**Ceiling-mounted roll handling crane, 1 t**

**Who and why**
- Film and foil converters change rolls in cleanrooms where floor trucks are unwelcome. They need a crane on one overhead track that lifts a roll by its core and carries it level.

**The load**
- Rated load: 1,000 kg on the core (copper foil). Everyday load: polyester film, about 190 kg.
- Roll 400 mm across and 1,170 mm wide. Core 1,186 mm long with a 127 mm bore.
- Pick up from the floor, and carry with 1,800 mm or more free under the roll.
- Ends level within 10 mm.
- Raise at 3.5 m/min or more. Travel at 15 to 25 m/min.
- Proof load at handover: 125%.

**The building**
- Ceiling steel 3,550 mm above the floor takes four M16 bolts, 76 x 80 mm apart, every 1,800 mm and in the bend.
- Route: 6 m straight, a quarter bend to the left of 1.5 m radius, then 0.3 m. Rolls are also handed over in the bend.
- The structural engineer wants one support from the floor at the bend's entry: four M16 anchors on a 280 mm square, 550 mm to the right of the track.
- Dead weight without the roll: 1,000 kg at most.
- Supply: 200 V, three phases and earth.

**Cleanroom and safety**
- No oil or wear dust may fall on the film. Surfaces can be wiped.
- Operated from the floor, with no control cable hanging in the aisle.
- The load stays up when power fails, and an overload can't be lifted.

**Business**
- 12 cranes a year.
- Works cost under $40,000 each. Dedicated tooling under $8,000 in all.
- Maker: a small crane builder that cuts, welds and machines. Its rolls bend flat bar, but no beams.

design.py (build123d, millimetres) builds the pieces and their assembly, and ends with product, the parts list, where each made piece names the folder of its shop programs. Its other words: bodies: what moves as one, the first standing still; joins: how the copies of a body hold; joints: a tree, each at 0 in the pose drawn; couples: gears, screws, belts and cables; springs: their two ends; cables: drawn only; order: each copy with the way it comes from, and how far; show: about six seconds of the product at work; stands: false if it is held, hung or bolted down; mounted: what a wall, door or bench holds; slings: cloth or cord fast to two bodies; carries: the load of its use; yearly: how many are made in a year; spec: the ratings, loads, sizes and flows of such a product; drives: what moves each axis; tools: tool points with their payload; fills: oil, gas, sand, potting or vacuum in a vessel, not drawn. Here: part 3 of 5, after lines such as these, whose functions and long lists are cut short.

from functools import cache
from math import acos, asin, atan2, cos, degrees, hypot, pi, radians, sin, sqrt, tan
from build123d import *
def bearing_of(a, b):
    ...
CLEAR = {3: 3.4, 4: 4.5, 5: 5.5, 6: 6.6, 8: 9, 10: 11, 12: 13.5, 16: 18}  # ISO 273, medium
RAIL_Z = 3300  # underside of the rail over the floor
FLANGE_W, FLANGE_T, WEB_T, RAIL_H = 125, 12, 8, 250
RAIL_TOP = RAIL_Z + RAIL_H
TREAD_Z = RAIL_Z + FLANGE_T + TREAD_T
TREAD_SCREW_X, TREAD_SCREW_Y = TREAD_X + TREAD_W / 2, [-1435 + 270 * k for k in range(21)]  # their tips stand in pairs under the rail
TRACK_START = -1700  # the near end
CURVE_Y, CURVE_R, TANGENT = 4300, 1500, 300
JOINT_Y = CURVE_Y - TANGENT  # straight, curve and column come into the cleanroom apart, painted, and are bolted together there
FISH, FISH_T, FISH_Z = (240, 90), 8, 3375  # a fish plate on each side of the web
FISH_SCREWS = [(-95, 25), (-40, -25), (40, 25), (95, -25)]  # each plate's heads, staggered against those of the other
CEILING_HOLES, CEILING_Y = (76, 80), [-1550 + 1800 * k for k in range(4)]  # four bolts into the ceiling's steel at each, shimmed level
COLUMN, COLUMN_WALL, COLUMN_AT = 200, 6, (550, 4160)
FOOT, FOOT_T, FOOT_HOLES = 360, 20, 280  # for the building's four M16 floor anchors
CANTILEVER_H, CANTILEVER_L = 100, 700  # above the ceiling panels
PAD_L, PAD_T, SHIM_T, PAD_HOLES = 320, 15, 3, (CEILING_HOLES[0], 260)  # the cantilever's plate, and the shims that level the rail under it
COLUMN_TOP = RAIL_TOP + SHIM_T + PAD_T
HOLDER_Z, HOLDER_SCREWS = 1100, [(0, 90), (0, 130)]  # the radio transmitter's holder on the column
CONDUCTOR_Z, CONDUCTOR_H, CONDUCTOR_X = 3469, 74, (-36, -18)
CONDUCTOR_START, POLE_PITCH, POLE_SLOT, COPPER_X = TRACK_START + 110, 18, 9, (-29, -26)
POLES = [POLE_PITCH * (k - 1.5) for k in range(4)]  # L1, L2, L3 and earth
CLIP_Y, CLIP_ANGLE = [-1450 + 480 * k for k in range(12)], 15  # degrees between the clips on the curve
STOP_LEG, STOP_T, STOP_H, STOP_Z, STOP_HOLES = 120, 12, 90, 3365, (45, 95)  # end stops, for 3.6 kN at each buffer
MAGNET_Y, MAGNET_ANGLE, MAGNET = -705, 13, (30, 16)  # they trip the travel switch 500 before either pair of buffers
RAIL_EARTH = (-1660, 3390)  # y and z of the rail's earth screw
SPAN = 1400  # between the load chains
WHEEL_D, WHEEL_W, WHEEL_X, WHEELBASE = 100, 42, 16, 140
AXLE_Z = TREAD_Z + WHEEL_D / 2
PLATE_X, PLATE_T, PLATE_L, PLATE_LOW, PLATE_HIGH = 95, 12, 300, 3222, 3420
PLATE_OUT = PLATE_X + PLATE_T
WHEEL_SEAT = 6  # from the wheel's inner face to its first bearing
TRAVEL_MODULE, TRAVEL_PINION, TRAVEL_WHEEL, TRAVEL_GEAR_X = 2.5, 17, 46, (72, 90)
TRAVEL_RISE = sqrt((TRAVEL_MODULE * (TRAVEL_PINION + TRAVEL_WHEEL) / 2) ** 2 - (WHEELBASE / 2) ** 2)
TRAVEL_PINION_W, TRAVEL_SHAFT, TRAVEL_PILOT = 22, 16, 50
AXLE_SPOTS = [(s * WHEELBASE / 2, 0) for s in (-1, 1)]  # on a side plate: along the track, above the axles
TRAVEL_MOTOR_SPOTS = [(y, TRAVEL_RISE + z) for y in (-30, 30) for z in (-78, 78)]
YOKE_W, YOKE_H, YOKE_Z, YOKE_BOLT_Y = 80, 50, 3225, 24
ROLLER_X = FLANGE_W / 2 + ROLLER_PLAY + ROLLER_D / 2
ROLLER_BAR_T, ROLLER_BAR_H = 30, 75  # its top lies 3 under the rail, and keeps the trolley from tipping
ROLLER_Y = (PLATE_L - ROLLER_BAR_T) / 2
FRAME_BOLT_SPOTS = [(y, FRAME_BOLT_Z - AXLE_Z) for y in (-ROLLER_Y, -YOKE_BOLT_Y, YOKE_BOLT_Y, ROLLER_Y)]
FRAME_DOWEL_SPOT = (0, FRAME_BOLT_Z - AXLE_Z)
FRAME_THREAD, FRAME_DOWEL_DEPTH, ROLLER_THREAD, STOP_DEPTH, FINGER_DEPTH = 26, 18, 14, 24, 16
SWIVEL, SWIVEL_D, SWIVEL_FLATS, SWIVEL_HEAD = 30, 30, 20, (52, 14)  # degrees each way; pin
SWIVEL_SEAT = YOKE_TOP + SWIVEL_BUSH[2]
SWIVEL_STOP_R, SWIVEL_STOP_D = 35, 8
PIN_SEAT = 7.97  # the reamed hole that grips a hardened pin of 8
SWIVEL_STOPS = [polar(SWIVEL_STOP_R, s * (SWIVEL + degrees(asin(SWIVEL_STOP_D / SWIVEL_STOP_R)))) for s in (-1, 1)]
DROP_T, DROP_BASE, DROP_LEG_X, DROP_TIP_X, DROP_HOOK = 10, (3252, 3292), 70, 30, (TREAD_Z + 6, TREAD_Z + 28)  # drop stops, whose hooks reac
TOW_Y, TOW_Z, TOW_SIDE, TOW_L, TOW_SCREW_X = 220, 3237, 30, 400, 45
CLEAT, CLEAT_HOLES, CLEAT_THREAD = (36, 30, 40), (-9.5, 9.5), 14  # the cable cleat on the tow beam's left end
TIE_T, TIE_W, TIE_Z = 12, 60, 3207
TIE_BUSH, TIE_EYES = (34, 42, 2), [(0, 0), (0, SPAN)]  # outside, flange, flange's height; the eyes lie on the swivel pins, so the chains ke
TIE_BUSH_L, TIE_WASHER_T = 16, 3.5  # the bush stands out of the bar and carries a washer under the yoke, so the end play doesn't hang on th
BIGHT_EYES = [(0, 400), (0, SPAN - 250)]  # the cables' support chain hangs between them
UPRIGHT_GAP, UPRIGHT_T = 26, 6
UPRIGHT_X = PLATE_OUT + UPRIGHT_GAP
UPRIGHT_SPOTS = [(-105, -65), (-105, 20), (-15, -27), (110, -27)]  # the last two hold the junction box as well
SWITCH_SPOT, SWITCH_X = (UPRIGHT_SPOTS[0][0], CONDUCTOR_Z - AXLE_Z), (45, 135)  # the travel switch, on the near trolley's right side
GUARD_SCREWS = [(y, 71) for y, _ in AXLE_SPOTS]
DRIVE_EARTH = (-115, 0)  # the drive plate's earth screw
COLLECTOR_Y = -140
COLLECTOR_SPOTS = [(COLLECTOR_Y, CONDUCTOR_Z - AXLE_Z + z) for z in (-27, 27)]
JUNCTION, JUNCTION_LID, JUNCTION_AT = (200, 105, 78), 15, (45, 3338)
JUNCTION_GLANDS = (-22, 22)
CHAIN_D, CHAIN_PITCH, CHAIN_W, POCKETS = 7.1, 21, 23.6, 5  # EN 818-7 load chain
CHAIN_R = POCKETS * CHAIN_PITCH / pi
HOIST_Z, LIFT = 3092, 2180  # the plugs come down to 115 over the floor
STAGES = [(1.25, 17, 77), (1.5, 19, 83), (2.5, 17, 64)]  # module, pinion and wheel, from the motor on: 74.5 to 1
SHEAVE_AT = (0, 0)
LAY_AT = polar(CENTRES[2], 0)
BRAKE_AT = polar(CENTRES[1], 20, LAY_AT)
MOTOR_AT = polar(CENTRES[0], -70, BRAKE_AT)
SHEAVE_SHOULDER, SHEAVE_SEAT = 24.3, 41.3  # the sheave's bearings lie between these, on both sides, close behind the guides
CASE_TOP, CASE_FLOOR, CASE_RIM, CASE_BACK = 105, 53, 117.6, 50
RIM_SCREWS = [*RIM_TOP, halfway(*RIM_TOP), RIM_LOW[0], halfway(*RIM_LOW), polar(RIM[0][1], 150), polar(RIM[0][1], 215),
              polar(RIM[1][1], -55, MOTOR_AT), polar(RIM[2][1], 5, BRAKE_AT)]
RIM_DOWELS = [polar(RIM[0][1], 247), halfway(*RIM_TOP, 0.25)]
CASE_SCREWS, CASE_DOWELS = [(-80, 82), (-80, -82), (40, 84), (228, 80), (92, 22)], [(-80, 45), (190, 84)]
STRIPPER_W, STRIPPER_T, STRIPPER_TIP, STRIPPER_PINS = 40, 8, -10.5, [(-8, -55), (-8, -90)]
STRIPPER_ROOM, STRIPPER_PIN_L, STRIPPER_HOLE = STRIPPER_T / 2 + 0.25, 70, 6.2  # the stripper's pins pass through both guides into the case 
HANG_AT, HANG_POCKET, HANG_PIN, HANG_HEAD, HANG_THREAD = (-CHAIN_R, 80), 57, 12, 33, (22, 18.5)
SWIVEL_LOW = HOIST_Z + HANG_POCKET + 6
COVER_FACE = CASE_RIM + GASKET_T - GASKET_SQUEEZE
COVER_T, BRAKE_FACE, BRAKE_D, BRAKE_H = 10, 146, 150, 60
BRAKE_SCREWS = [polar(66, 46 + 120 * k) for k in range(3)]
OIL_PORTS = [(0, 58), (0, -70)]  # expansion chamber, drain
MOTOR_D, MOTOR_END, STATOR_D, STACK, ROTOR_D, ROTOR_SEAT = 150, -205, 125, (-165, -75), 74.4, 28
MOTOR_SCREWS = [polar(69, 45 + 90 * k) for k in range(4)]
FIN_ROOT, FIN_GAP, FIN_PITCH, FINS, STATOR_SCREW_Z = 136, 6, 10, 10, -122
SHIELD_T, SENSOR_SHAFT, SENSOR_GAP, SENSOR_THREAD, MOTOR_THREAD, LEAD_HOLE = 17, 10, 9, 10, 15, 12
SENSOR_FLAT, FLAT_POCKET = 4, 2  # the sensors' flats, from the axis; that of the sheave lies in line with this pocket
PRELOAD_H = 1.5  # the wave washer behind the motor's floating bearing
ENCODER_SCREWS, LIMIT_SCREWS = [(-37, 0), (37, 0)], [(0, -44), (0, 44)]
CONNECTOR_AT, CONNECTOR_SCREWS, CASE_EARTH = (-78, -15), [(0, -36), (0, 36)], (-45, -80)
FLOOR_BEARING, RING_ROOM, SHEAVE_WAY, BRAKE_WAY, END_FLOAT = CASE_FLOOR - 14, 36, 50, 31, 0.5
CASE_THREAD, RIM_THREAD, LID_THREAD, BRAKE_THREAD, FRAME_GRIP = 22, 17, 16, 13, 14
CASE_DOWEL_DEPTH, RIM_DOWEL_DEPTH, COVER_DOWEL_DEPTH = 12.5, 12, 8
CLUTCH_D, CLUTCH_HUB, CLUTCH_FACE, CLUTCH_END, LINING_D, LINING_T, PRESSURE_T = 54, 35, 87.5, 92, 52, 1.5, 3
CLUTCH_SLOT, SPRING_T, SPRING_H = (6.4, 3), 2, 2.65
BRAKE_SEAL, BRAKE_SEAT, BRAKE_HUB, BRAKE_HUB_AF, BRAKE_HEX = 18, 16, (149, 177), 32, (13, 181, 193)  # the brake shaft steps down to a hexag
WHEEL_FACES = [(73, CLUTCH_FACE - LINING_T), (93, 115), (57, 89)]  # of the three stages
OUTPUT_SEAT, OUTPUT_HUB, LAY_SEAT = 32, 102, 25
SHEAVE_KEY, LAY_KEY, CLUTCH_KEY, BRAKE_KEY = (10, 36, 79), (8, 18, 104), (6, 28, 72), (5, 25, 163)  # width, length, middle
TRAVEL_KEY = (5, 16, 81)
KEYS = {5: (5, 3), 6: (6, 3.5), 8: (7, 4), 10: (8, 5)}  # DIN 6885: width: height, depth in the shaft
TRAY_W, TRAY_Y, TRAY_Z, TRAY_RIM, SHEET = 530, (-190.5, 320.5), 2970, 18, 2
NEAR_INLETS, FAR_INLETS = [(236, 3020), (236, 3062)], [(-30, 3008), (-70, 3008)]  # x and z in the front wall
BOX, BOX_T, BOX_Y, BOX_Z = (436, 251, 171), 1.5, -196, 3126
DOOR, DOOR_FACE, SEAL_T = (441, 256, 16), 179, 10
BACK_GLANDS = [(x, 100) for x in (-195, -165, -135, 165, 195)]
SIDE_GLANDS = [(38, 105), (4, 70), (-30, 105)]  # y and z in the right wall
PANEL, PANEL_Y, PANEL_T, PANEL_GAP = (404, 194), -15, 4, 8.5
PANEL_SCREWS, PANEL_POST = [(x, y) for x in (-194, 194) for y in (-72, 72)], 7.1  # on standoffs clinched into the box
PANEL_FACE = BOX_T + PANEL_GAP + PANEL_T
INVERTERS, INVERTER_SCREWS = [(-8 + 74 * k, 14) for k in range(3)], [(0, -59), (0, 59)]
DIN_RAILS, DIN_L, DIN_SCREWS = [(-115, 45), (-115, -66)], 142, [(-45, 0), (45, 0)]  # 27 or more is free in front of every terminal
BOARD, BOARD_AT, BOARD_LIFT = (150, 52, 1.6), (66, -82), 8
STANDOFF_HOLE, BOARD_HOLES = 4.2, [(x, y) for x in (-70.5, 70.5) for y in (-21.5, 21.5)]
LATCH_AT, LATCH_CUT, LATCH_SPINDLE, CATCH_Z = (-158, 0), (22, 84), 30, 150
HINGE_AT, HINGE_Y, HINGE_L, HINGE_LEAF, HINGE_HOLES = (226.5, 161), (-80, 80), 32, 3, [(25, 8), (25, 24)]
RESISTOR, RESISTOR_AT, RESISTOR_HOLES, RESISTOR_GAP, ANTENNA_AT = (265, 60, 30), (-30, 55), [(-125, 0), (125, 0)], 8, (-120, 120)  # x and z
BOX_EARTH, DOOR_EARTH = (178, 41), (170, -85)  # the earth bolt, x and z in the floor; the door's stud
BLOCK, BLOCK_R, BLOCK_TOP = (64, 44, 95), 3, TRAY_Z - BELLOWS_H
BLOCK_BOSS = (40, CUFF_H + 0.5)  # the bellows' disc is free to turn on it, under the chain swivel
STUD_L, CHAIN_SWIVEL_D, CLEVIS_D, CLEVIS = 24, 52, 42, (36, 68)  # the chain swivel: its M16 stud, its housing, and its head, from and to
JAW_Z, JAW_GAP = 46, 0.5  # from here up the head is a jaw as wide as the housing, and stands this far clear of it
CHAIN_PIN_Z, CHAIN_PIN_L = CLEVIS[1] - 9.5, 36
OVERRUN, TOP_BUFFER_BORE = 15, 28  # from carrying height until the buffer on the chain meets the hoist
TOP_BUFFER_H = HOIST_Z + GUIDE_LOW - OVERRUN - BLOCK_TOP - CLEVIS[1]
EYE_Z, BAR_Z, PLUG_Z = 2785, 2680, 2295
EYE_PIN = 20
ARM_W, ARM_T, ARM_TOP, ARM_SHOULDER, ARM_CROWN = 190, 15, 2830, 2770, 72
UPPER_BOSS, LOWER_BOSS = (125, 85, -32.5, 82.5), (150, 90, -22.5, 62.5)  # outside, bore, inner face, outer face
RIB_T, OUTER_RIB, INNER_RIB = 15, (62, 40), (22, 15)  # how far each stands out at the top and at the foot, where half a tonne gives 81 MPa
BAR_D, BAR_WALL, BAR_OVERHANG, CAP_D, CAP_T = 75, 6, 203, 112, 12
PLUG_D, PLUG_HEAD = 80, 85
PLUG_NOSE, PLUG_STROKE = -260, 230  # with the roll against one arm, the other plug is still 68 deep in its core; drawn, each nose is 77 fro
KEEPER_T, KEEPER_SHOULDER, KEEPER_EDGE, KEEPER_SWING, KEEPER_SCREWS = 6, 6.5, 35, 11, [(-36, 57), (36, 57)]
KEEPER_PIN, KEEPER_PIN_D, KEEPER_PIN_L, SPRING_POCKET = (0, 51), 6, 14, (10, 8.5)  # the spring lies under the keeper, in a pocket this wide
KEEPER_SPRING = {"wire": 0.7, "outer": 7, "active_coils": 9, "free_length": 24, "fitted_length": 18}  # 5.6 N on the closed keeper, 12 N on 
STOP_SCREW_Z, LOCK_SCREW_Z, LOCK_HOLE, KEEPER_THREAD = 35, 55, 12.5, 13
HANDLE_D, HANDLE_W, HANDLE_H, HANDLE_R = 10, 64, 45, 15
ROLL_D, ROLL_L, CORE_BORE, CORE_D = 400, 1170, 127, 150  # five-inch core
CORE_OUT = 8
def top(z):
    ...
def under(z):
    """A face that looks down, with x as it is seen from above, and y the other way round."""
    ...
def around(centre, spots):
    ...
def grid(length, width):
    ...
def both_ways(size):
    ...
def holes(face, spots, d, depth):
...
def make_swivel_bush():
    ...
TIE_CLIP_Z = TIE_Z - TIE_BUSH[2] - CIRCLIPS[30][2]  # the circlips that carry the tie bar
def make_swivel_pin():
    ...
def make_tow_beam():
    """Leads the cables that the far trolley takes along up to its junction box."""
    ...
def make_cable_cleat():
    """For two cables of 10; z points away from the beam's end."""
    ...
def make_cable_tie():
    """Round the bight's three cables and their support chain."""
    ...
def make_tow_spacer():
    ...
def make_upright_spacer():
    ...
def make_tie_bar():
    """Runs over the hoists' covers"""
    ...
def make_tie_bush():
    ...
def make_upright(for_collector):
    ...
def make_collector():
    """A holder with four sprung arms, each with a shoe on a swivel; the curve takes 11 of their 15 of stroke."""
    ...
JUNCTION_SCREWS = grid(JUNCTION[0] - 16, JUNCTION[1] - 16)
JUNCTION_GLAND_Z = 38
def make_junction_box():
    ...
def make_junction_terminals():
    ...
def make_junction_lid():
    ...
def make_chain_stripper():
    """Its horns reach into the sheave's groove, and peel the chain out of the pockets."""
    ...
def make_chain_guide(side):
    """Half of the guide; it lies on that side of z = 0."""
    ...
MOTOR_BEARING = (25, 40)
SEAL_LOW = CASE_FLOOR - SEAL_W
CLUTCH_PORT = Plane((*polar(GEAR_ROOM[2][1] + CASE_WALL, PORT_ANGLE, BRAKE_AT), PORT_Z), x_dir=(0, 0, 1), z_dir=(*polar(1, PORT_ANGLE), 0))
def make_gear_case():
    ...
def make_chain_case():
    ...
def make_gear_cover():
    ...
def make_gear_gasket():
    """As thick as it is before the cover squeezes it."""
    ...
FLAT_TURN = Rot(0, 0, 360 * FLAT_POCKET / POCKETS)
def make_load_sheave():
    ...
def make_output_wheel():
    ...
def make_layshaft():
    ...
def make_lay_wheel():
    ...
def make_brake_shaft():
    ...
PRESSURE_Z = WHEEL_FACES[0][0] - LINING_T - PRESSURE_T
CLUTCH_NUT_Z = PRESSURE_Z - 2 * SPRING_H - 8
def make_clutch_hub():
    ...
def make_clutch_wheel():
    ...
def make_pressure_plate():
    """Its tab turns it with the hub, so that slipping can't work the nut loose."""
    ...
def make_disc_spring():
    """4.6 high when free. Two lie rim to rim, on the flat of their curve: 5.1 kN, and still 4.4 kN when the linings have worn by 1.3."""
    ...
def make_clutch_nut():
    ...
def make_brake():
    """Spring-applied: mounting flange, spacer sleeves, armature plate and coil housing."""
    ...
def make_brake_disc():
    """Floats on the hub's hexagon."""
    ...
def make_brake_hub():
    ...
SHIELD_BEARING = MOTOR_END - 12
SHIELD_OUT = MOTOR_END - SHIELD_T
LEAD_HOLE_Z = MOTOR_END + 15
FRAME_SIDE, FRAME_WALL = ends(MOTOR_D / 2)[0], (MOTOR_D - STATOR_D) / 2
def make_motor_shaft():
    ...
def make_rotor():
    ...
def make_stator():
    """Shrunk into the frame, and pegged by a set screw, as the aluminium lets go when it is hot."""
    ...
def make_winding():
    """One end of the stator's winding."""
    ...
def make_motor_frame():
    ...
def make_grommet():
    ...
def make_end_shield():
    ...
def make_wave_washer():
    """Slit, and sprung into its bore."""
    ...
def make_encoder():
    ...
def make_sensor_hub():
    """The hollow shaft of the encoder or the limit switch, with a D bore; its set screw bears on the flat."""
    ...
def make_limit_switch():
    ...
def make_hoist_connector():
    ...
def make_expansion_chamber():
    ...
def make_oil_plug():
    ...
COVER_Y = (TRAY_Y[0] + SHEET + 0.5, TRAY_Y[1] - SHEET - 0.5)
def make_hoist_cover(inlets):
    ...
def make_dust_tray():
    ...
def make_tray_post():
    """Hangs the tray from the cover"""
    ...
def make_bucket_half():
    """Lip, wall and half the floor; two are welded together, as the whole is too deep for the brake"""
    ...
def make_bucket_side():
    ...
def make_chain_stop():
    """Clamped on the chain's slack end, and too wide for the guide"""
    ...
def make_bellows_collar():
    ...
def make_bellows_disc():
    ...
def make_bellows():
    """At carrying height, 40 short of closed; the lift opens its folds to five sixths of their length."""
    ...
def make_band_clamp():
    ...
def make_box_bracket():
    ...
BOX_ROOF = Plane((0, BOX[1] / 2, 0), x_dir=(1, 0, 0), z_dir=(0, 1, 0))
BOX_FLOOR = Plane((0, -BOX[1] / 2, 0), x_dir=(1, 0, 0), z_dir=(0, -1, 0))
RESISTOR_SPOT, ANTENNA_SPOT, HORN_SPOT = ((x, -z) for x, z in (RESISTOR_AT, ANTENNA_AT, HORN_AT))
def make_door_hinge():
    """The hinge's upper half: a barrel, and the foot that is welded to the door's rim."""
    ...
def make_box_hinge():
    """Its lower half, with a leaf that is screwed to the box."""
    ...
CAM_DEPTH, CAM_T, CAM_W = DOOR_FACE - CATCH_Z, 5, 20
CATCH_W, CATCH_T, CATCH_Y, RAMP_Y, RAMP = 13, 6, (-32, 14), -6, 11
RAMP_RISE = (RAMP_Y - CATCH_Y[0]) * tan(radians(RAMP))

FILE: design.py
def make_latch_handle():
    with BuildPart() as p:
        extrude(obround((0, -30), 76, 16, 90, top(4.2)), 5)
        rod(12, -CAM_DEPTH, 4.2)
        slab((-4, 4), (-4, 4), (-CAM_DEPTH - CAM_T + 0.2, -CAM_DEPTH))
        holes(under(-CAM_DEPTH - CAM_T), [(0, 0)], 6, 14)
    return p.part


def make_latch_cam():
    """Turns up behind the catch"""
    with BuildPart() as p:
        extrude(obround((-22, 0), 64, CAM_W), CAM_T)
        slab(both_ways(8.3), both_ways(8.3), (0, CAM_T), Mode.SUBTRACT)
    return p.part


def make_latch_catch():
    """Welded inside the box's left wall; its ramp draws the door onto the seal"""
    low, high = CATCH_Y
    with BuildPart() as p:
        extrude(outline([(low, RAMP_RISE), (RAMP_Y, 0), (high, 0), (high, CATCH_T), (low, CATCH_T)], Plane.YZ), CATCH_W)
    return p.part


PANEL_THREADS = [s for at in INVERTERS for s in around(at, INVERTER_SCREWS)] + [s for at in DIN_RAILS for s in around(at, DIN_SCREWS)]


def make_panel():
    """Carries the switchgear"""
    with BuildPart() as p:
        extrude(rounded(both_ways(PANEL[0]), (PANEL_Y - PANEL[1] / 2, PANEL_Y + PANEL[1] / 2), 4), PANEL_T)
        holes(top(PANEL_T), PANEL_SCREWS, CLEAR[5], PANEL_T)
        holes(top(PANEL_T), PANEL_THREADS, 4, PANEL_T)
        holes(top(PANEL_T), around(BOARD_AT, BOARD_HOLES), STANDOFF_HOLE, PANEL_T)
    return p.part


def make_inverter():
    with BuildPart() as p:
        slab((-34, 34), (-64, 64), (0, 3))
        slab((-34, 34), (-53, 53), (3, 125))
        for k in range(7):
            slab((8 * k - 26, 8 * k - 22), (-53, 53), (6, 40), Mode.SUBTRACT)
        slab((-24, 24), (15, 42), (124, 125), Mode.SUBTRACT)
        holes(top(3), INVERTER_SCREWS, CLEAR[4], 3)
    return p.part


def make_din_rail():
    """EN 60715, 35 x 7.5."""
    with BuildPart() as p:
        extrude(outline([(-13.5, 0), (13.5, 0), (13.5, 6.5), (17.5, 6.5), (17.5, 7.5), (12.5, 7.5), (12.5, 1), (-12.5, 1), (-12.5, 7.5), (-17.5, 7.5), (-17.5, 6.5), (-13.5, 6.5)], Plane.YZ), DIN_L / 2, both=True)
        holes(top(1), DIN_SCREWS, CLEAR[4], 1)
    return p.part


def make_rail_device(width, high, deep):
    """A device that clips over a 35 mm rail, with terminals above and below its nose."""
    h = high / 2
    with BuildPart() as p:
        extrude(outline([(-h, 3), (-15.5, 3), (-15.5, 6.5), (-17.5, 6.5), (-17.5, 7.5), (17.5, 7.5), (17.5, 6.5), (15.5, 6.5), (15.5, 3), (h, 3),
                         (h, deep - 18), (22, deep - 18), (22, deep), (-22, deep), (-22, deep - 18), (-h, deep - 18)], Plane.YZ), width / 2, both=True)
    return p.part

def make_relay_board():
    with BuildPart() as p:
        extrude(rounded(both_ways(BOARD[0]), both_ways(BOARD[1]), 0), BOARD[2])
        holes(top(BOARD[2]), BOARD_HOLES, 3.2, BOARD[2])
    return p.part


# ================================================================ hanger: an arm's pieces have z along the bar, pointing outward
FORK = (ARM_T + 0.6, ARM_TOP + 4 - BLOCK_TOP, 4.5)  # width of the slot, its roof, and the radius there
SOCKET = (9, 30, 23)  # for the chain's last link


def fork_slot():
    return rounded(both_ways(FORK[0]), (-BLOCK[2] - 12, FORK[1]), FORK[2], Plane.YZ)


def make_chain_block():
    """z = 0 is its shoulder, under the bellows."""
    width, deep, high = BLOCK
    with BuildPart() as p:
        extrude(rounded(both_ways(width), both_ways(deep), BLOCK_R), -high)
        rod(BLOCK_BOSS[0], 0, BLOCK_BOSS[1])
        extrude(fork_slot(), width, both=True, mode=Mode.SUBTRACT)
        holes(Plane.XZ.offset(deep / 2), [(0, EYE_Z - BLOCK_TOP)], EYE_PIN, deep)
        tapped(top(BLOCK_BOSS[1]), [(0, 0)], 16, STUD_L + 3)
    return p.part


def make_chain_swivel():
    """A thrust ball bearing lets the hanger turn under the chain, by 28 degrees on the curve"""
    with BuildPart() as p:
        revolve(section(BLOCK_BOSS[1] - STUD_L, [(16, BLOCK_BOSS[1]), (CHAIN_SWIVEL_D, JAW_Z - JAW_GAP)]), Axis.Z)
        holes(top(JAW_Z), [(0, 0)], CLEVIS_D + 0.4, JAW_Z - CLEVIS[0] + 0.1)
        holes(top(CLEVIS[0]), [(0, 0)], 20.1, 16)
        for s in (-1, 1):
            slab((s * 23, s * CHAIN_SWIVEL_D), both_ways(CHAIN_SWIVEL_D), (CLEVIS[0] - 14, CLEVIS[0]), Mode.SUBTRACT)
    return p.part


def make_swivel_head():
    """Takes the chain's last link. Its jaw lies on the anvil while the pin is pressed in, so the bearing takes none of that force"""
    with BuildPart() as p:
        revolve(section(CLEVIS[0] - 15.9, [(20, CLEVIS[0]), (CLEVIS_D, JAW_Z), (CHAIN_SWIVEL_D, CLEVIS[1])]), Axis.Z)
        extrude(obround((0, 0), SOCKET[1], SOCKET[0], 90, top(CLEVIS[1])), -SOCKET[2], mode=Mode.SUBTRACT)
        holes(Plane.YZ.offset(CHAIN_SWIVEL_D / 2), [(0, CHAIN_PIN_Z)], PIN_SEAT, CHAIN_SWIVEL_D)
    return p.part


def make_top_buffer():
    """Rides on the chain. It passes through the tray and meets the guide's mouth, so that the clutch slips before the bellows is shut"""
    with BuildPart() as p:
        revolve(section(0, [(CHAIN_SWIVEL_D, TOP_BUFFER_H)], [(TOP_BUFFER_BORE, TOP_BUFFER_H)], 1.5), Axis.Z)
    return p.part


def make_chain_link():
    """The load chain's last link; its lower bow lies round the origin."""
    r = (CHAIN_W - CHAIN_D) / 2
    with BuildPart() as p:
        with BuildLine(Plane.YZ) as path:
            rise = CHAIN_PITCH + CHAIN_D - 2 * r
            CenterArc((0, 0), r, 180, 180)
            Line((r, 0), (r, rise))
            CenterArc((0, rise), r, 0, 180)
            Line((-r, rise), (-r, 0))
        sweep(discs([(0, 0)], CHAIN_D, Plane((0, r, 0))), path.wire())
    return p.part


def make_eye_pin():
    half = BLOCK[1] / 2
    with BuildPart() as p:
        revolve(section(-half - 5, [(EYE_PIN - 0.08, half), (26, half + 4)]), Axis.Z)
        groove(CIRCLIPS[20][0], EYE_PIN, -half - 1.5, -half - 0.2)
    return p.part


ARM_DROP = BAR_Z - PLUG_Z


def make_arm_plate():
    """The origin lies on the plug's axis."""
    half = ARM_W / 2
    with BuildPart() as p:
        extrude(outline([(-half, 0), (half, 0), (half, ARM_SHOULDER - PLUG_Z, 3), (ARM_CROWN / 2, ARM_TOP - PLUG_Z, 3), (-ARM_CROWN / 2, ARM_TOP - PLUG_Z, 3),
                         (-half, ARM_SHOULDER - PLUG_Z, 3)]), ARM_T / 2, both=True)
        rod(ARM_W, *both_ways(ARM_T))
        face = top(ARM_T / 2)
        holes(face, [(0, 0)], LOWER_BOSS[0] + 0.4, ARM_T)
        holes(face, [(0, ARM_DROP)], UPPER_BOSS[0] + 0.4, ARM_T)
        holes(face, [(0, EYE_Z - PLUG_Z)], EYE_PIN, ARM_T)
    return p.part


def make_rib(heights):
    """Stands on y = 0, between the bosses."""
    x0, x1 = LOWER_BOSS[0] / 2, ARM_DROP - UPPER_BOSS[0] / 2
    with BuildPart() as p:
        extrude(outline([(x0, 0), (x1, 0), (x1, heights[0]), (x0, heights[1])]), RIB_T / 2, both=True)
    return p.part


def make_upper_boss():
    outside, bore, z0, z1 = UPPER_BOSS
    with BuildPart() as p:
        revolve(section(z0, [(outside, z1)], [(bore, z1)], 1.5), Axis.Z)
        holes(Plane.YZ.offset(outside / 2), [(0, LOCK_SCREW_Z)], 12, outside / 2)
    return p.part


SPRING_FOOT = KEEPER_PIN[1] + KEEPER_PIN_D / 2
SPRING_HEAD, SPRING_Z = SPRING_FOOT + KEEPER_SPRING["fitted_length"], LOWER_BOSS[3] - SPRING_POCKET[1] / 2


def spring_pocket():
    return rounded(both_ways(SPRING_POCKET[0]), (SPRING_FOOT - KEEPER_PIN_D - 0.5, SPRING_HEAD), 1.6, top(LOWER_BOSS[3]))


def make_lower_boss():
    outside, bore, z0, z1 = LOWER_BOSS
    with BuildPart() as p:
        revolve(section(z0, [(outside, z1)], [(bore, z1)], 1.5), Axis.Z)
        tapped(top(z1), KEEPER_SCREWS, 6, KEEPER_THREAD)
        extrude(spring_pocket(), -SPRING_POCKET[1], mode=Mode.SUBTRACT)
        holes(Plane.YZ.offset(outside / 2), [(0, STOP_SCREW_Z)], 12, outside / 2)
    return p.part


def make_bar_bush():
    _, bore, z0, z1 = UPPER_BOSS
    with BuildPart() as p:
        revolve(section(z0, [(bore + 0.1, z1)], [(BAR_D + 0.7, z1)], 1), Axis.Z)
        holes(Plane.YZ.offset(bore), [(0, LOCK_SCREW_Z)], LOCK_HOLE, bore)
    return p.part


def make_plug_bush():
    """Half a tonne on the plug's nose presses its ends with 16 MPa."""
    _, bore, z0, z1 = LOWER_BOSS
    with BuildPart() as p:
        revolve(section(z0, [(bore + 0.1, z1)], [(PLUG_D + 0.4, z1)], 1), Axis.Z)
        holes(Plane.YZ.offset(bore), [(0, STOP_SCREW_Z)], LOCK_HOLE, bore)
    return p.part


PLUG_GROOVE = (2 * KEEPER_EDGE, LOWER_BOSS[3] - 0.7, LOWER_BOSS[3] + KEEPER_T + 1.2)
PLUG_SLOT, KEEPER_EYE, KEEPER_SLOT = (12.6, 5.5), 8.1, 8.4


def plug_slot():
    """The stop screw's tip runs in it"""
    return obround((0, STOP_SCREW_Z - PLUG_STROKE / 2), PLUG_STROKE + PLUG_SLOT[0], PLUG_SLOT[0], 90, Plane.YZ.offset(PLUG_D / 2 - PLUG_SLOT[1]))


def make_core_plug():
    r = PLUG_D / 2
    with BuildPart() as p:
        revolve(outline([(0, PLUG_NOSE), (r - 6, PLUG_NOSE), (r, PLUG_NOSE + 20), (r, PLUG_HEAD - 1), (r - 1, PLUG_HEAD), (0, PLUG_HEAD)], Plane.XZ), Axis.Z)
        groove(PLUG_GROOVE[0], PLUG_D, *PLUG_GROOVE[1:])
        extrude(plug_slot(), r, mode=Mode.SUBTRACT)
    return p.part


def make_plug_handle():
    with BuildPart() as p:
        with BuildLine(Plane.XZ) as path:
            FilletPolyline((-HANDLE_W / 2, 0), (-HANDLE_W / 2, HANDLE_H), (HANDLE_W / 2, HANDLE_H), (HANDLE_W / 2, 0), radius=HANDLE_R)
        sweep(discs([(-HANDLE_W / 2, 0)], HANDLE_D), path.wire())
    return p.part


def make_keeper():
    """Hinged on one shoulder screw and guided by the other. Its spring snaps it into the plug's groove; a finger under its free end lifts it out."""
    r, (pivot, guide) = LOWER_BOSS[0] / 2 + 2, KEEPER_SCREWS
    with BuildPart() as p:
        rod(2 * r, 0, KEEPER_T)
        extrude(rounded((-57, 57), (KEEPER_EDGE, r + 5), 3), KEEPER_T, mode=Mode.INTERSECT)
        holes(top(KEEPER_T), [pivot], KEEPER_EYE, KEEPER_T)
        holes(top(KEEPER_T), [KEEPER_PIN], KEEPER_PIN_D, KEEPER_T)
        with BuildSketch():
            with BuildLine(mode=Mode.PRIVATE):
                way = CenterArc(pivot, guide[0] - pivot[0], -KEEPER_SWING, KEEPER_SWING)
            SlotArc(way, KEEPER_SLOT)
        extrude(amount=KEEPER_T, mode=Mode.SUBTRACT)
    return p.part


def make_keeper_spring():
    outer = KEEPER_SPRING["outer"]
    return make_ring(outer - 2 * KEEPER_SPRING["wire"], outer, KEEPER_SPRING["fitted_length"])


BAR_L, BAR_PLUG_L = SPAN + 2 * BAR_OVERHANG, 32
BAR_LOCKS = [(side, [(0, BAR_L / 2 + s * (SPAN / 2 + LOCK_SCREW_Z))]) for s, side in zip((-1, 1), ends(BAR_D / 2))]


def make_bar():
    with BuildPart() as p:
        add(make_ring(BAR_D - 2 * BAR_WALL, BAR_D, BAR_L))
        for side, spots in BAR_LOCKS:
            holes(side, spots, LOCK_HOLE, 2 * BAR_WALL)  # the lock screws' tips, which keep the arms from spreading
    return p.part


def make_bar_plug():
    """Welded into the bar's end"""
    with BuildPart() as p:
        revolve(section(-BAR_PLUG_L, [(BAR_D - 2 * BAR_WALL - 0.4, 0)], [(20, 0)], 0), Axis.Z)
    return p.part


def make_bar_cap():
    with BuildPart() as p:
        revolve(section(-28, [(20, 0), (CAP_D, CAP_T)], edge=1), Axis.Z)
        groove(16.4, 20, -5, 0)
    return p.part


def make_roll():
    with BuildPart() as p:
        end = ROLL_L / 2 + CORE_OUT
        revolve(section(-end, [(CORE_D, -ROLL_L / 2), (ROLL_D, ROLL_L / 2), (CORE_D, end)], [(CORE_BORE, end)], 1), Axis.Z)
    return p.part


# ================================================================ where things go
def aim(point, way, x=None):
    """A place whose z points that way."""
    return Plane(point, x_dir=x, z_dir=way).location


def at(frame, spots, z=0, flip=False):
    return [frame * Pos(x, y, z) * Rot(180 * flip, 0, 0) for x, y in spots]


X, Y, Z, NX, NY, NZ = (1, 0, 0), (0, 1, 0), (0, 0, 1), (-1, 0, 0), (0, -1, 0), (0, 0, -1)
HALF_TURN = Rot(0, 0, 180)
UNITS = [Pos(0, 0, 0), Pos(0, SPAN, 0)]  # near and far
CURVE = Pos(0, CURVE_Y)
CEILING = [place * Pos(0, 0, RAIL_TOP - FLANGE_T) for place in [*(Pos(0, y) for y in CEILING_Y), *(CURVE * c for c in CURVE_HANGERS)]]
PAD = Pos(0, COLUMN_AT[1], RAIL_TOP)
FISHES = [Pos(0, JOINT_Y, FISH_Z) * turn * aim((WEB_T / 2, 0, 0), X, Y) for turn in (Pos(), HALF_TURN)]
TREAD_SCREWS = [place * Pos(s * TREAD_SCREW_X, 0, TREAD_Z) for place in [*(Pos(0, y) for y in TREAD_SCREW_Y), *(CURVE * c for c in CURVE_TREAD_SCREWS)] for s in (1, -1)]
HOLDER = aim((COLUMN_AT[0], COLUMN_AT[1] - COLUMN / 2, HOLDER_Z), NY, X)
CLIPS = [place * aim((-WEB_T / 2, 0, CONDUCTOR_Z), NX, NY) for place in [*(Pos(0, y) for y in CLIP_Y), *(CURVE * c for c in CURVE_CLIPS)]]
MAGNETS = [place * aim((WEB_T / 2, 0, CONDUCTOR_Z), X) for place in (Pos(0, MAGNET_Y), CURVE * CURVE_MAGNET)]
STOP_ENDS = [end * Pos(0, 0, STOP_Z) for end in (NEAR_STOP, CURVE * FAR_STOP)]
STOPS = [end * Rot(0, turn, 0) * Pos(WEB_T / 2, 0) * Rot(180, 0, 0) for end in STOP_ENDS for turn in (0, 180)]
STOP_BOLTS = [end * aim((0, -y, 0), X) for end in STOP_ENDS for y in STOP_HOLES]

SIDES = [unit * turn * aim((0, 0, AXLE_Z), X, Y) for unit in UNITS[::-1] for turn in (Pos(), HALF_TURN)]  # far right, which drives; far left; near right; near left
AXLES = [place for side in SIDES for place in at(side, AXLE_SPOTS, WHEEL_X)]
GEAR_PHASES = [meshing(0, TRAVEL_PINION, TRAVEL_WHEEL, bearing_of((0, TRAVEL_RISE), spot)) for spot in AXLE_SPOTS]
DRIVE = SIDES[0] * Pos(0, TRAVEL_RISE)
SWITCH = SIDES[2] * Pos(*SWITCH_SPOT)
YOKES = [unit * Pos(0, 0, YOKE_Z) for unit in UNITS]
ROLLERS = [unit * Pos(x, y, PLATE_LOW + ROLLER_BAR_H) for unit in UNITS for x in (-ROLLER_X, ROLLER_X) for y in (-ROLLER_Y, ROLLER_Y)]
DROPS = [unit * turn * aim((0, -PLATE_L / 2, DROP_BASE[0]), NY, X) for unit in UNITS for turn in (Pos(), HALF_TURN)]
TOW = UNITS[1] * Pos(0, -TOW_Y, TOW_Z)
TOW_END = TOW * aim((-TOW_L / 2, 0, 0), NX, NY)
BIGHT = [(480, 2935, (0, 1, -1.3)), (790, 2770, Y), (1050, 2970, (0, 1, 1.5))]  # y, z and direction where the cables between the hoists are tied
LEFTS = [unit * aim((0, 0, AXLE_Z), X, Y) for unit in UNITS]  # the left side plates, seen from inside
JUNCTIONS = [unit * aim((-UPRIGHT_X - UPRIGHT_T, *JUNCTION_AT), NX, NY) for unit in UNITS]
JUNCTION_PORTS = [aim((JUNCTION[0] / 2, y, JUNCTION_GLAND_Z), X) for y in JUNCTION_GLANDS]

HOISTS = [unit * aim((0, CHAIN_R, HOIST_Z), X, Y) for unit in UNITS]
LAY_PHASE = meshing(0, STAGES[2][2], STAGES[2][1], bearing_of(SHEAVE_AT, LAY_AT))
BRAKE_PHASE = meshing(LAY_PHASE, STAGES[1][2], STAGES[1][1], bearing_of(LAY_AT, BRAKE_AT))
MOTOR_PHASE = meshing(BRAKE_PHASE, STAGES[0][2], STAGES[0][1], bearing_of(BRAKE_AT, MOTOR_AT))
LAYS = [h * Pos(*LAY_AT) * Rot(0, 0, LAY_PHASE) for h in HOISTS]
CLUTCHES = [h * Pos(*BRAKE_AT) * Rot(0, 0, BRAKE_PHASE) for h in HOISTS]
ROTORS = [h * Pos(*MOTOR_AT) * Rot(0, 0, MOTOR_PHASE) for h in HOISTS]
MOTORS = [h * Pos(*MOTOR_AT) for h in HOISTS]
BRAKES = [h * Pos(*BRAKE_AT, BRAKE_FACE) for h in HOISTS]
SHAFT_BEARINGS = [h * Pos(*spot, z) for h in HOISTS for spot, z in ((LAY_AT, FLOOR_BEARING), (BRAKE_AT, FLOOR_BEARING), (LAY_AT, COVER_FACE), (BRAKE_AT, COVER_FACE), (MOTOR_AT, SHIELD_BEARING))]
SHEAVE_BEARINGS = [h * Pos(0, 0, z) for h in HOISTS for z in (SHEAVE_SHOULDER, -SHEAVE_SEAT)]
WHEEL_BEARINGS = [axle * Pos(0, 0, WHEEL_SEAT + k * BEARINGS[6204][2]) for axle in AXLES for k in (0, 1)]
SENSOR_HUBS = [place * Pos(0, 0, z - 1) * Rot(180, 0, 0) for places, z in ((ROTORS, SHIELD_OUT), ([h * FLAT_TURN for h in HOISTS], -CASE_BACK)) for place in places]
TRAYS = [unit * Pos(0, 0, TRAY_Z) for unit in UNITS]
INLETS = [unit * aim((x, COVER_Y[0], z), NY) for unit, inlets in zip(UNITS, (NEAR_INLETS, FAR_INLETS)) for x, z in inlets]

CONTROLS = aim((0, BOX_Y, BOX_Z), NY, X)
DOOR_FRONT = CONTROLS * Pos(0, 0, DOOR_FACE)
PANEL_TOP = CONTROLS * Pos(0, 0, PANEL_FACE)
UPPER_RAIL, LOWER_RAIL = at(PANEL_TOP, DIN_RAILS)
BOX_PORTS = [CONTROLS * aim((x, y, 0), NZ) for x, y in BACK_GLANDS] + [CONTROLS * aim((BOX[0] / 2, y, z), X) for y, z in SIDE_GLANDS]
ROOF, EARTH_BOLT = CONTROLS * BOX_ROOF.location, CONTROLS * BOX_FLOOR.location * Pos(*BOX_EARTH)
RESISTOR_FEET = around(RESISTOR_SPOT, RESISTOR_HOLES)
SPINDLE = DOOR_FRONT * Pos(LATCH_AT[0], LATCH_AT[1] + LATCH_SPINDLE)
HINGES = [CONTROLS * aim((HINGE_AT[0], y, HINGE_AT[1]), Y, X) for y in HINGE_Y]

BLOCKS = [unit * Pos(0, 0, BLOCK_TOP) for unit in UNITS]
LINK_Z = CHAIN_PIN_Z - 4 + (CHAIN_W - 2 * CHAIN_D) / 2
ARMS = [unit * turn * aim((0, 0, PLUG_Z), NY, X) for unit, turn in zip(UNITS, (Pos(), HALF_TURN))]
EYES = [unit * aim((0, 0, EYE_Z), NY, X) for unit in UNITS]
LOCKS = [arm * aim((UPPER_BOSS[0] / 2, ARM_DROP, LOCK_SCREW_Z), X) for arm in ARMS]
BAR_ENDS = [arm * Pos(0, ARM_DROP, BAR_OVERHANG) for arm in ARMS]


def on_shaft(d, key):
    return aim((d / 2 - KEYS[key[0]][1], 0, key[2]), X, Y)


if __name__ == "__main__":
    tread, end_stop, buffer, magnet = make_tread(), make_end_stop(), make_buffer(), make_magnet()
    conductor_bar, conductor_clip = make_conductor_bar(), make_conductor_clip()
    side_plate, yoke, roller_bar, roller_stud, guide_roller = make_side_plate(), make_yoke(), make_roller_bar(), make_roller_stud(), make_guide_roller()
    axle, wheel, geared_wheel, swivel_bush, swivel_pin = make_axle(), make_wheel(), make_geared_wheel(), make_swivel_bush(), make_swivel_pin()
    fish_plate, drop_stop, tie_bush, cable_tie = make_fish_plate(), make_drop_stop(), make_tie_bush(), make_cable_tie()
    junction_box, junction_terminals, junction_lid = make_junction_box(), make_junction_terminals(), make_junction_lid()
    gear_case, chain_case, gear_cover, gear_gasket = make_gear_case(), make_chain_case(), make_gear_cover(), make_gear_gasket()
    right_guide, left_guide, load_sheave, output_wheel = make_chain_guide(1), make_chain_guide(-1), make_load_sheave(), make_output_wheel()
    layshaft, lay_wheel, brake_shaft, clutch_hub, clutch_wheel = make_layshaft(), make_lay_wheel(), make_brake_shaft(), make_clutch_hub(), make_clutch_wheel()
    disc_spring, clutch_nut, brake, brake_disc, brake_hub = make_disc_spring(), make_clutch_nut(), make_brake(), make_brake_disc(), make_brake_hub()
    motor_shaft, rotor, stator, winding, motor_frame, end_shield = make_motor_shaft(), make_rotor(), make_stator(), make_winding(), make_motor_frame(), make_end_shield()
    encoder, limit_switch, hoist_connector, expansion_chamber, oil_plug = make_encoder(), make_limit_switch(), make_hoist_connector(), make_expansion_chamber(), make_oil_plug()
    dust_tray, tray_post, bucket_half, bucket_side = make_dust_tray(), make_tray_post(), make_bucket_half(), make_bucket_side()
    bellows_collar, bellows_disc, bellows, band_clamp = make_bellows_collar(), make_bellows_disc(), make_bellows(), make_band_clamp()
    chain_stripper, chain_stop, grommet, pressure_plate = make_chain_stripper(), make_chain_stop(), make_grommet(), make_pressure_plate()
    sensor_hub, inverter, din_rail = make_sensor_hub(), make_inverter(), make_din_rail()
    box_hinge, door_hinge = make_box_hinge(), make_door_hinge()
    tray_weld, box_weld, door_weld = make_corner_weld(SHEET, TRAY_RIM), make_corner_weld(BOX_T, BOX[2]), make_corner_weld(BOX_T, DOOR[2])
    chain_block, chain_link, eye_pin, arm_plate = make_chain_block(), make_chain_link(), make_eye_pin(), make_arm_plate()
    outer_rib, inner_rib, upper_boss, lower_boss = make_rib(OUTER_RIB), make_rib(INNER_RIB), make_upper_boss(), make_lower_boss()
    bar_bush, plug_bush, core_plug, plug_handle, keeper = make_bar_bush(), make_plug_bush(), make_core_plug(), make_plug_handle(), make_keeper()
    bar_plug, bar_cap, chain_swivel, swivel_head, top_buffer = make_bar_plug(), make_bar_cap(), make_chain_swivel(), make_swivel_head(), make_top_buffer()

    assembly = Compound(children=[
        Pos(*COLUMN_AT) * make_column_foot(),  # Column foot-1
        Pos(*COLUMN_AT, FOOT_T) * make_column(),  # Column-1
        aim((COLUMN_AT[0] + COLUMN / 2, COLUMN_AT[1], COLUMN_TOP + CANTILEVER_H / 2), NX, Y) * make_cantilever(),  # Cantilever-1
        PAD * Pos(0, 0, SHIM_T) * make_rail_pad(PAD_T),  # Cantilever plate-1
        PAD * make_rail_pad(SHIM_T),  # Rail shim-1
        *[p * make_bolt(16, 55) for p in at(PAD, grid(*PAD_HOLES), -FLANGE_T, True)],  # Cantilever bolt
        *[p * make_lock_nut(16) for p in at(PAD, grid(*PAD_HOLES), SHIM_T + PAD_T)],  # Cantilever nut
        HOLDER * make_transmitter_holder(),  # Transmitter holder-1
        *[p * make_button_screw(5, 10) for p in at(HOLDER, HOLDER_SCREWS, 3)],  # Holder screw
        HOLDER * make_transmitter(),  # Transmitter-1
        Pos(0, TRACK_START, RAIL_Z) * make_flange(),  # Flange-1
        Pos(0, TRACK_START, RAIL_TOP - FLANGE_T) * make_top_flange(),  # Top flange-1
        Pos(0, TRACK_START, WEB_LOW) * make_web(),  # Web-1
        *[Pos(s * TREAD_SCREW_X, TRACK_START, WEB_LOW) * tread for s in (1, -1)],  # Tread
        CURVE * Pos(0, 0, RAIL_Z) * make_curved_flange(),  # Curved flange-1
        CURVE * Pos(0, 0, RAIL_TOP - FLANGE_T) * make_curved_top_flange(),  # Curved top flange-1
        CURVE * Pos(0, 0, WEB_LOW) * make_curved_web(),  # Curved web-1
        CURVE * Pos(0, 0, WEB_LOW) * make_curved_tread(1),  # Outer tread-1
        CURVE * Pos(0, 0, WEB_LOW) * make_curved_tread(-1),  # Inner tread-1
        *[place * make_countersunk_screw(4, 16) for place in TREAD_SCREWS],  # Tread screw
        *[place * fish_plate for place in FISHES],  # Fish plate
        *[p * make_countersunk_screw(8, 25) for place in FISHES for p in at(place, FISH_SCREWS, FISH_T)],  # Fish screw
        *[p * make_bolt(16, 40) for place in CEILING for p in at(place, grid(*CEILING_HOLES), flip=True)],  # Ceiling bolt
        *[place * conductor_clip for place in CLIPS],  # Conductor clip
        *[place * Pos(0, 0, 7) * make_cap_screw(6, 14) for place in CLIPS],  # Clip screw
        CURVE * Pos(0, 0, CONDUCTOR_Z) * make_conductor_rail(),  # Conductor rail-1
        *[CURVE * Pos(0, 0, CONDUCTOR_Z + z) * conductor_bar for z in POLES],  # Conductor bar
        Pos(0, CONDUCTOR_START, CONDUCTOR_Z) * make_feed_box(),  # Feed box-1
        CURVE * on_curve(90, TANGENT) * Pos(0, 0, CONDUCTOR_Z) * make_conductor_cap(),  # Conductor cap-1
        aim((-WEB_T / 2, *RAIL_EARTH), NX) * make_cap_screw(6, 8),  # Rail earth screw-1
        *[place * magnet for place in MAGNETS],  # Limit magnet
        *[place * end_stop for place in STOPS],  # End stop
        *[place * aim((BUFFER_X, 0, 0), NY) * buffer for place in STOPS],  # Buffer
        *[place * Pos(0, 0, WEB_T / 2 + STOP_T) * make_bolt(12, 50) for place in STOP_BOLTS],  # Stop bolt
        *[place * Rot(180, 0, 0) * Pos(0, 0, WEB_T / 2 + STOP_T) * make_lock_nut(12) for place in STOP_BOLTS],  # Stop nut

        SIDES[0] * Pos(0, 0, PLATE_X) * make_drive_plate(),  # Drive plate-1
        *[place * side_plate for place in (LEFTS[1] * Pos(0, 0, -PLATE_OUT), SIDES[2] * Pos(0, 0, PLATE_X), LEFTS[0] * Pos(0, 0, -PLATE_OUT))],  # Side plate
        *[place * yoke for place in YOKES],  # Yoke
        *[unit * Pos(0, y, PLATE_LOW) * roller_bar for unit in UNITS for y in (-ROLLER_Y, ROLLER_Y)],  # Roller bar
        *[p * make_bolt(12, 35) for side in SIDES for p in at(side, FRAME_BOLT_SPOTS, PLATE_OUT)],  # Frame bolt
        *[side * Pos(*FRAME_DOWEL_SPOT, PLATE_X - FRAME_DOWEL_DEPTH) * make_dowel(10, 30) for side in SIDES],  # Frame dowel

        *[place * drop_stop for place in DROPS],  # Drop stop
        *[p * make_cap_screw(8, 25) for place in DROPS for p in at(place, DROP_SPOTS, DROP_T)],  # Drop stop screw
        *[place * roller_stud for place in ROLLERS],  # Roller stud
        *[place * guide_roller for place in ROLLERS],  # Guide roller
        *[place * axle for place in AXLES],  # Axle
        *[place * Pos(0, 0, AXLE_COLLAR + PLATE_T) * make_ring(17, 30.7, 3.4) for place in AXLES],  # Axle washer
        *[place * Pos(0, 0, AXLE_COLLAR + PLATE_T + 3.4) * make_nut(16) for place in AXLES],  # Axle nut
        *[place * Pos(0, 0, WHEEL_SEAT - CIRCLIPS[20][2]) * make_circlip(20) for place in AXLES],  # Axle circlip
        *[place * Rot(0, 0, phase) * geared_wheel for place, phase in zip(AXLES, GEAR_PHASES)],  # Geared wheel
        *[place * wheel for place in AXLES[2:]],  # Wheel
        *[place * Pos(0, 0, WHEEL_SEAT - CIRCLIPS[47][2]) * make_circlip(47) for place in AXLES],  # Wheel circlip
        *[place * make_bearing_ring(6204, False) for place in WHEEL_BEARINGS],  # Wheel bearing inner
        *[place * make_bearing_ring(6204, True) for place in WHEEL_BEARINGS],  # Wheel bearing outer
        DRIVE * Pos(0, 0, PLATE_OUT) * make_travel_motor(),  # Travel motor-1
        DRIVE * make_travel_motor_shaft(),  # Travel motor shaft-1
        DRIVE * on_shaft(TRAVEL_SHAFT, TRAVEL_KEY) * make_key(*TRAVEL_KEY[:2]),  # Travel key-1
        DRIVE * Pos(0, 0, TRAVEL_PINION_X) * make_travel_pinion(),  # Travel pinion-1
        DRIVE * Pos(0, 0, TRAVEL_PINION_X - CIRCLIPS[16][2]) * make_circlip(16),  # Pinion circlip-1
        *[p * make_cap_screw(8, 20) for p in at(SIDES[0], TRAVEL_MOTOR_SPOTS, PLATE_OUT + 10)],  # Travel motor screw
        SIDES[0] * Pos(*DRIVE_EARTH, PLATE_OUT) * make_cap_screw(6, 8),  # Trolley earth screw-1
        SIDES[0] * make_gear_guard(),  # Gear guard-1
        *[p * make_cap_screw(6, 25) for p in at(SIDES[0], GUARD_SCREWS, PLATE_OUT)],  # Guard screw
        SIDES[2] * Pos(0, 0, PLATE_OUT) * make_switch_bracket(),  # Switch bracket-1
        *[p * make_cap_screw(8, 16) for p in at(SIDES[2], UPRIGHT_SPOTS[:2], PLATE_OUT + UPRIGHT_T)],  # Bracket screw
        SWITCH * make_travel_switch(),  # Travel switch-1
        *[SWITCH * Pos(0, 0, x) * make_gland_nut() for x in (PLATE_OUT - 8, PLATE_OUT + UPRIGHT_T)],  # Switch nut
        *[place * Pos(0, 0, YOKE_H) * swivel_bush for place in YOKES],  # Swivel bush
        *[p * make_dowel(SWIVEL_STOP_D, 40) for place in YOKES for p in at(place, SWIVEL_STOPS, YOKE_H - STOP_DEPTH)],  # Swivel stop
        *[unit * Pos(0, 0, SWIVEL_LOW) * swivel_pin for unit in UNITS],  # Swivel pin
        *[unit * aim((SWIVEL_HEAD[0] / 2 - FINGER_DEPTH, 0, SWIVEL_SEAT + SWIVEL_HEAD[1] / 2), X) * make_dowel(SWIVEL_STOP_D, 32) for unit in UNITS],  # Swivel finger
        TOW * make_tow_beam(),  # Tow beam-1
        *[TOW * aim((x, TOW_SIDE / 2, 0), Y) * make_tow_spacer() for x in (-TOW_SCREW_X, TOW_SCREW_X)],  # Tow spacer
        *[TOW * aim((x, -TOW_SIDE / 2, 0), NY) * make_cap_screw(8, 100) for x in (-TOW_SCREW_X, TOW_SCREW_X)],  # Tow screw
        TOW_END * make_cable_cleat(),  # Cable cleat-1
        TOW_END * Pos(0, 0, CLEAT[2]) * make_cap_screw(6, 50),  # Cleat screw-1
        Pos(0, 0, TIE_Z) * make_tie_bar(),  # Tie bar-1
        *[Pos(*spot, TIE_Z) * tie_bush for spot in TIE_EYES],  # Tie bush
        *[Pos(*spot, TIE_CLIP_Z) * make_circlip(30) for spot in TIE_EYES],  # Tie circlip
        *[Pos(*spot, TIE_Z - TIE_BUSH[2] + TIE_BUSH_L) * make_ring(SWIVEL_D + 0.5, TIE_BUSH[1], TIE_WASHER_T) for spot in TIE_EYES],  # Tie washer
        *[aim((*spot, TIE_Z), NZ, X) * make_eye_bolt() for spot in BIGHT_EYES],  # Eye bolt
        *[aim((0, y, z), way, NX) * cable_tie for y, z, way in BIGHT],  # Cable tie
        *[p * make_upright_spacer() for left in LEFTS for p in at(left, UPRIGHT_SPOTS, -UPRIGHT_X)],  # Upright spacer
        LEFTS[0] * Pos(0, 0, -UPRIGHT_X - UPRIGHT_T) * make_upright(True),  # Collector upright-1
        LEFTS[1] * Pos(0, 0, -UPRIGHT_X - UPRIGHT_T) * make_upright(False),  # Far upright-1
        *[p * make_cap_screw(8, 45) for left in LEFTS for spots, wall in ((UPRIGHT_SPOTS[:2], 0), (UPRIGHT_SPOTS[2:], 3)) for p in at(left, spots, -UPRIGHT_X - UPRIGHT_T - wall, True)],  # Upright screw
        Pos(0, COLLECTOR_Y, CONDUCTOR_Z) * make_collector(),  # Collector-1
        *[p * make_cap_screw(6, 16) for p in at(LEFTS[0], COLLECTOR_SPOTS, -UPRIGHT_X - UPRIGHT_T, True)],  # Collector screw
        *[place * junction_box for place in JUNCTIONS],  # Junction box
        *[place * junction_terminals for place in JUNCTIONS],  # Junction terminals
        *[place * Pos(0, 0, JUNCTION[2]) * junction_lid for place in JUNCTIONS],  # Junction lid
        *[p * make_cap_screw(4, 20) for place in JUNCTIONS for p in at(place, JUNCTION_SCREWS, JUNCTION[2] + JUNCTION_LID - 5)],  # Junction screw
        *[place * port * make_gland() for place in JUNCTIONS for port in JUNCTION_PORTS],  # Junction gland

        *[h * gear_case for h in HOISTS],  # Gear case
        *[h * chain_case for h in HOISTS],  # Chain case
        *[p * make_cap_screw(8, 70) for h in HOISTS for p in at(h, CASE_SCREWS, -CASE_BACK, True)],  # Case screw
        *[p * make_dowel(8, 24) for h in HOISTS for p in at(h, CASE_DOWELS, CASE_DOWEL_DEPTH - 24)],  # Case dowel
        *[p * make_shoulder_screw(HANG_PIN, 55) for h in HOISTS for p in at(h, [HANG_AT], -HANG_HEAD, True)],  # Suspension screw
        *[h * right_guide for h in HOISTS],  # Right chain guide
        *[h * left_guide for h in HOISTS],  # Left chain guide
        *[h * Pos(0, 0, -STRIPPER_T / 2) * chain_stripper for h in HOISTS],  # Chain stripper
        *[p * make_dowel(6, STRIPPER_PIN_L) for h in HOISTS for p in at(h, STRIPPER_PINS, -STRIPPER_PIN_L / 2)],  # Stripper pin
        *[h * load_sheave for h in HOISTS],  # Load sheave
        *[place * make_bearing_ring(6207, False) for place in SHEAVE_BEARINGS],  # Sheave bearing inner
        *[place * make_bearing_ring(6207, True) for place in SHEAVE_BEARINGS],  # Sheave bearing outer
        *[h * Pos(0, 0, SEAL_LOW) * make_lip_seal(35) for h in HOISTS],  # Sheave seal
        *[h * on_shaft(OUTPUT_SEAT, SHEAVE_KEY) * make_key(*SHEAVE_KEY[:2]) for h in HOISTS],  # Sheave key
        *[h * output_wheel for h in HOISTS],  # Output wheel
        *[h * Pos(0, 0, OUTPUT_HUB) * make_circlip(32) for h in HOISTS],  # Sheave circlip
        *[place * layshaft for place in LAYS],  # Layshaft
        *[place * on_shaft(LAY_SEAT, LAY_KEY) * make_key(*LAY_KEY[:2]) for place in LAYS],  # Lay key
        *[place * lay_wheel for place in LAYS],  # Lay wheel
        *[place * Pos(0, 0, WHEEL_FACES[1][1]) * make_circlip(25) for place in LAYS],  # Lay circlip
        *[place * make_bearing_ring(6204, False) for place in SHAFT_BEARINGS],  # Shaft bearing inner
        *[place * make_bearing_ring(6204, True) for place in SHAFT_BEARINGS],  # Shaft bearing outer
        *[place * brake_shaft for place in CLUTCHES],  # Brake shaft
        *[place * on_shaft(20, CLUTCH_KEY) * make_key(*CLUTCH_KEY[:2]) for place in CLUTCHES],  # Clutch key
        *[place * clutch_hub for place in CLUTCHES],  # Clutch hub
        *[place * Pos(0, 0, z) * make_ring(CLUTCH_HUB + 0.5, LINING_D, LINING_T) for place in CLUTCHES for z in (WHEEL_FACES[0][1], WHEEL_FACES[0][0] - LINING_T)],  # Clutch lining
        *[place * clutch_wheel for place in CLUTCHES],  # Clutch wheel
        *[place * Pos(0, 0, PRESSURE_Z) * pressure_plate for place in CLUTCHES],  # Pressure plate
        *[p * disc_spring for place in CLUTCHES for z, flip in ((PRESSURE_Z, True), (PRESSURE_Z - 2 * SPRING_H, False)) for p in at(place, [(0, 0)], z, flip)],  # Disc spring
        *[place * Pos(0, 0, CLUTCH_NUT_Z) * clutch_nut for place in CLUTCHES],  # Clutch nut
        *[h * CLUTCH_PORT.location * Pos(0, 0, -0.5) * make_set_screw(12, 10) for h in HOISTS],  # Port plug
        *[h * Pos(0, 0, CASE_RIM) * gear_gasket for h in HOISTS],  # Gear gasket
        *[h * gear_cover for h in HOISTS],  # Gear cover
        *[p * make_dowel(6, 20) for h in HOISTS for p in at(h, RIM_DOWELS, CASE_RIM - RIM_DOWEL_DEPTH)],  # Cover dowel
        *[p * make_cap_screw(6, 25) for h in HOISTS for p in at(h, RIM_SCREWS, COVER_FACE + COVER_T)],  # Cover screw
        *[h * Pos(*OIL_PORTS[0], COVER_FACE + COVER_T) * expansion_chamber for h in HOISTS],  # Expansion chamber
        *[h * Pos(*OIL_PORTS[1], COVER_FACE + COVER_T) * oil_plug for h in HOISTS],  # Oil plug
        *[place * Rot(180, 0, 0) * make_lip_seal(BRAKE_SEAL) for place in BRAKES],  # Brake seal
        *[place * on_shaft(BRAKE_SEAT, BRAKE_KEY) * make_key(*BRAKE_KEY[:2]) for place in CLUTCHES],  # Brake key
        *[place * brake_hub for place in CLUTCHES],  # Brake hub
        *[place * Pos(0, 0, BRAKE_HUB[1]) * make_circlip(16) for place in CLUTCHES],  # Brake circlip
        *[place * brake for place in BRAKES],  # Brake
        *[place * Pos(0, 0, BRAKE_FACE) * brake_disc for place in CLUTCHES],  # Brake disc
        *[p * make_cap_screw(6, 70) for place in BRAKES for p in at(place, BRAKE_SCREWS, BRAKE_H)],  # Brake screw
        *[place * motor_frame for place in MOTORS],  # Motor frame
        *[p * make_cap_screw(6, 25) for place in MOTORS for p in at(place, MOTOR_SCREWS, FRAME_GRIP - CASE_BACK)],  # Frame screw
        *[place * stator for place in MOTORS],  # Stator
        *[place * FRAME_SIDE.location * Pos(0, STATOR_SCREW_Z) * make_set_screw(6, 16) for place in MOTORS],  # Stator screw
        *[place * FRAME_SIDE.location * Pos(0, LEAD_HOLE_Z) * grommet for place in MOTORS],  # Lead grommet
        *[p * winding for place in MOTORS for z, flip in zip(STACK, (True, False)) for p in at(place, [(0, 0)], z, flip)],  # Winding
        *[place * motor_shaft for place in ROTORS],  # Motor shaft
        *[place * rotor for place in ROTORS],  # Rotor
        *[place * Pos(0, 0, MOTOR_BEARING[0]) * make_bearing_ring(6205, False) for place in MOTORS],  # Motor bearing inner
        *[place * Pos(0, 0, MOTOR_BEARING[0]) * make_bearing_ring(6205, True) for place in MOTORS],  # Motor bearing outer
        *[place * Pos(0, 0, SEAL_LOW) * make_lip_seal(25) for place in MOTORS],  # Motor seal
        *[place * end_shield for place in MOTORS],  # End shield
        *[place * Pos(0, 0, SHIELD_BEARING - PRELOAD_H) * make_wave_washer() for place in MOTORS],  # Wave washer
        *[p * make_cap_screw(6, 30) for place in MOTORS for p in at(place, MOTOR_SCREWS, SHIELD_OUT, True)],  # Shield screw
        *[p * encoder for place in MOTORS for p in at(place, [(0, 0)], SHIELD_OUT, True)],  # Encoder
        *[place * sensor_hub for place in SENSOR_HUBS[:2]],  # Encoder hub
        *[p * make_cap_screw(4, 20) for place in MOTORS for p in at(place, ENCODER_SCREWS, SHIELD_OUT - SENSOR_GAP - 3, True)],  # Encoder screw
        *[p * limit_switch for h in HOISTS for p in at(h, [(0, 0)], -CASE_BACK, True)],  # Limit switch
        *[place * sensor_hub for place in SENSOR_HUBS[2:]],  # Limit switch hub
        *[place * aim((10, 0, 4), X) * make_set_screw(4, 10 - SENSOR_FLAT) for place in SENSOR_HUBS],  # Hub screw
        *[p * make_cap_screw(5, 20) for h in HOISTS for p in at(h, LIMIT_SCREWS, -CASE_BACK - SENSOR_GAP - 3, True)],  # Switch screw
        *[p * hoist_connector for h in HOISTS for p in at(h, [CONNECTOR_AT], -CASE_BACK, True)],  # Hoist connector
        *[p * make_cap_screw(5, 12) for h in HOISTS for p in at(h, around(CONNECTOR_AT, CONNECTOR_SCREWS), -CASE_BACK - 4, True)],  # Connector screw
        *[p * make_cap_screw(5, 8) for h in HOISTS for p in at(h, [CASE_EARTH], -CASE_BACK, True)],  # Case earth screw

        TRAYS[0] * make_hoist_cover(NEAR_INLETS),  # Near cover-1
        TRAYS[1] * make_hoist_cover(FAR_INLETS),  # Far cover-1
        TRAYS[0] * make_box_bracket(),  # Box bracket-1
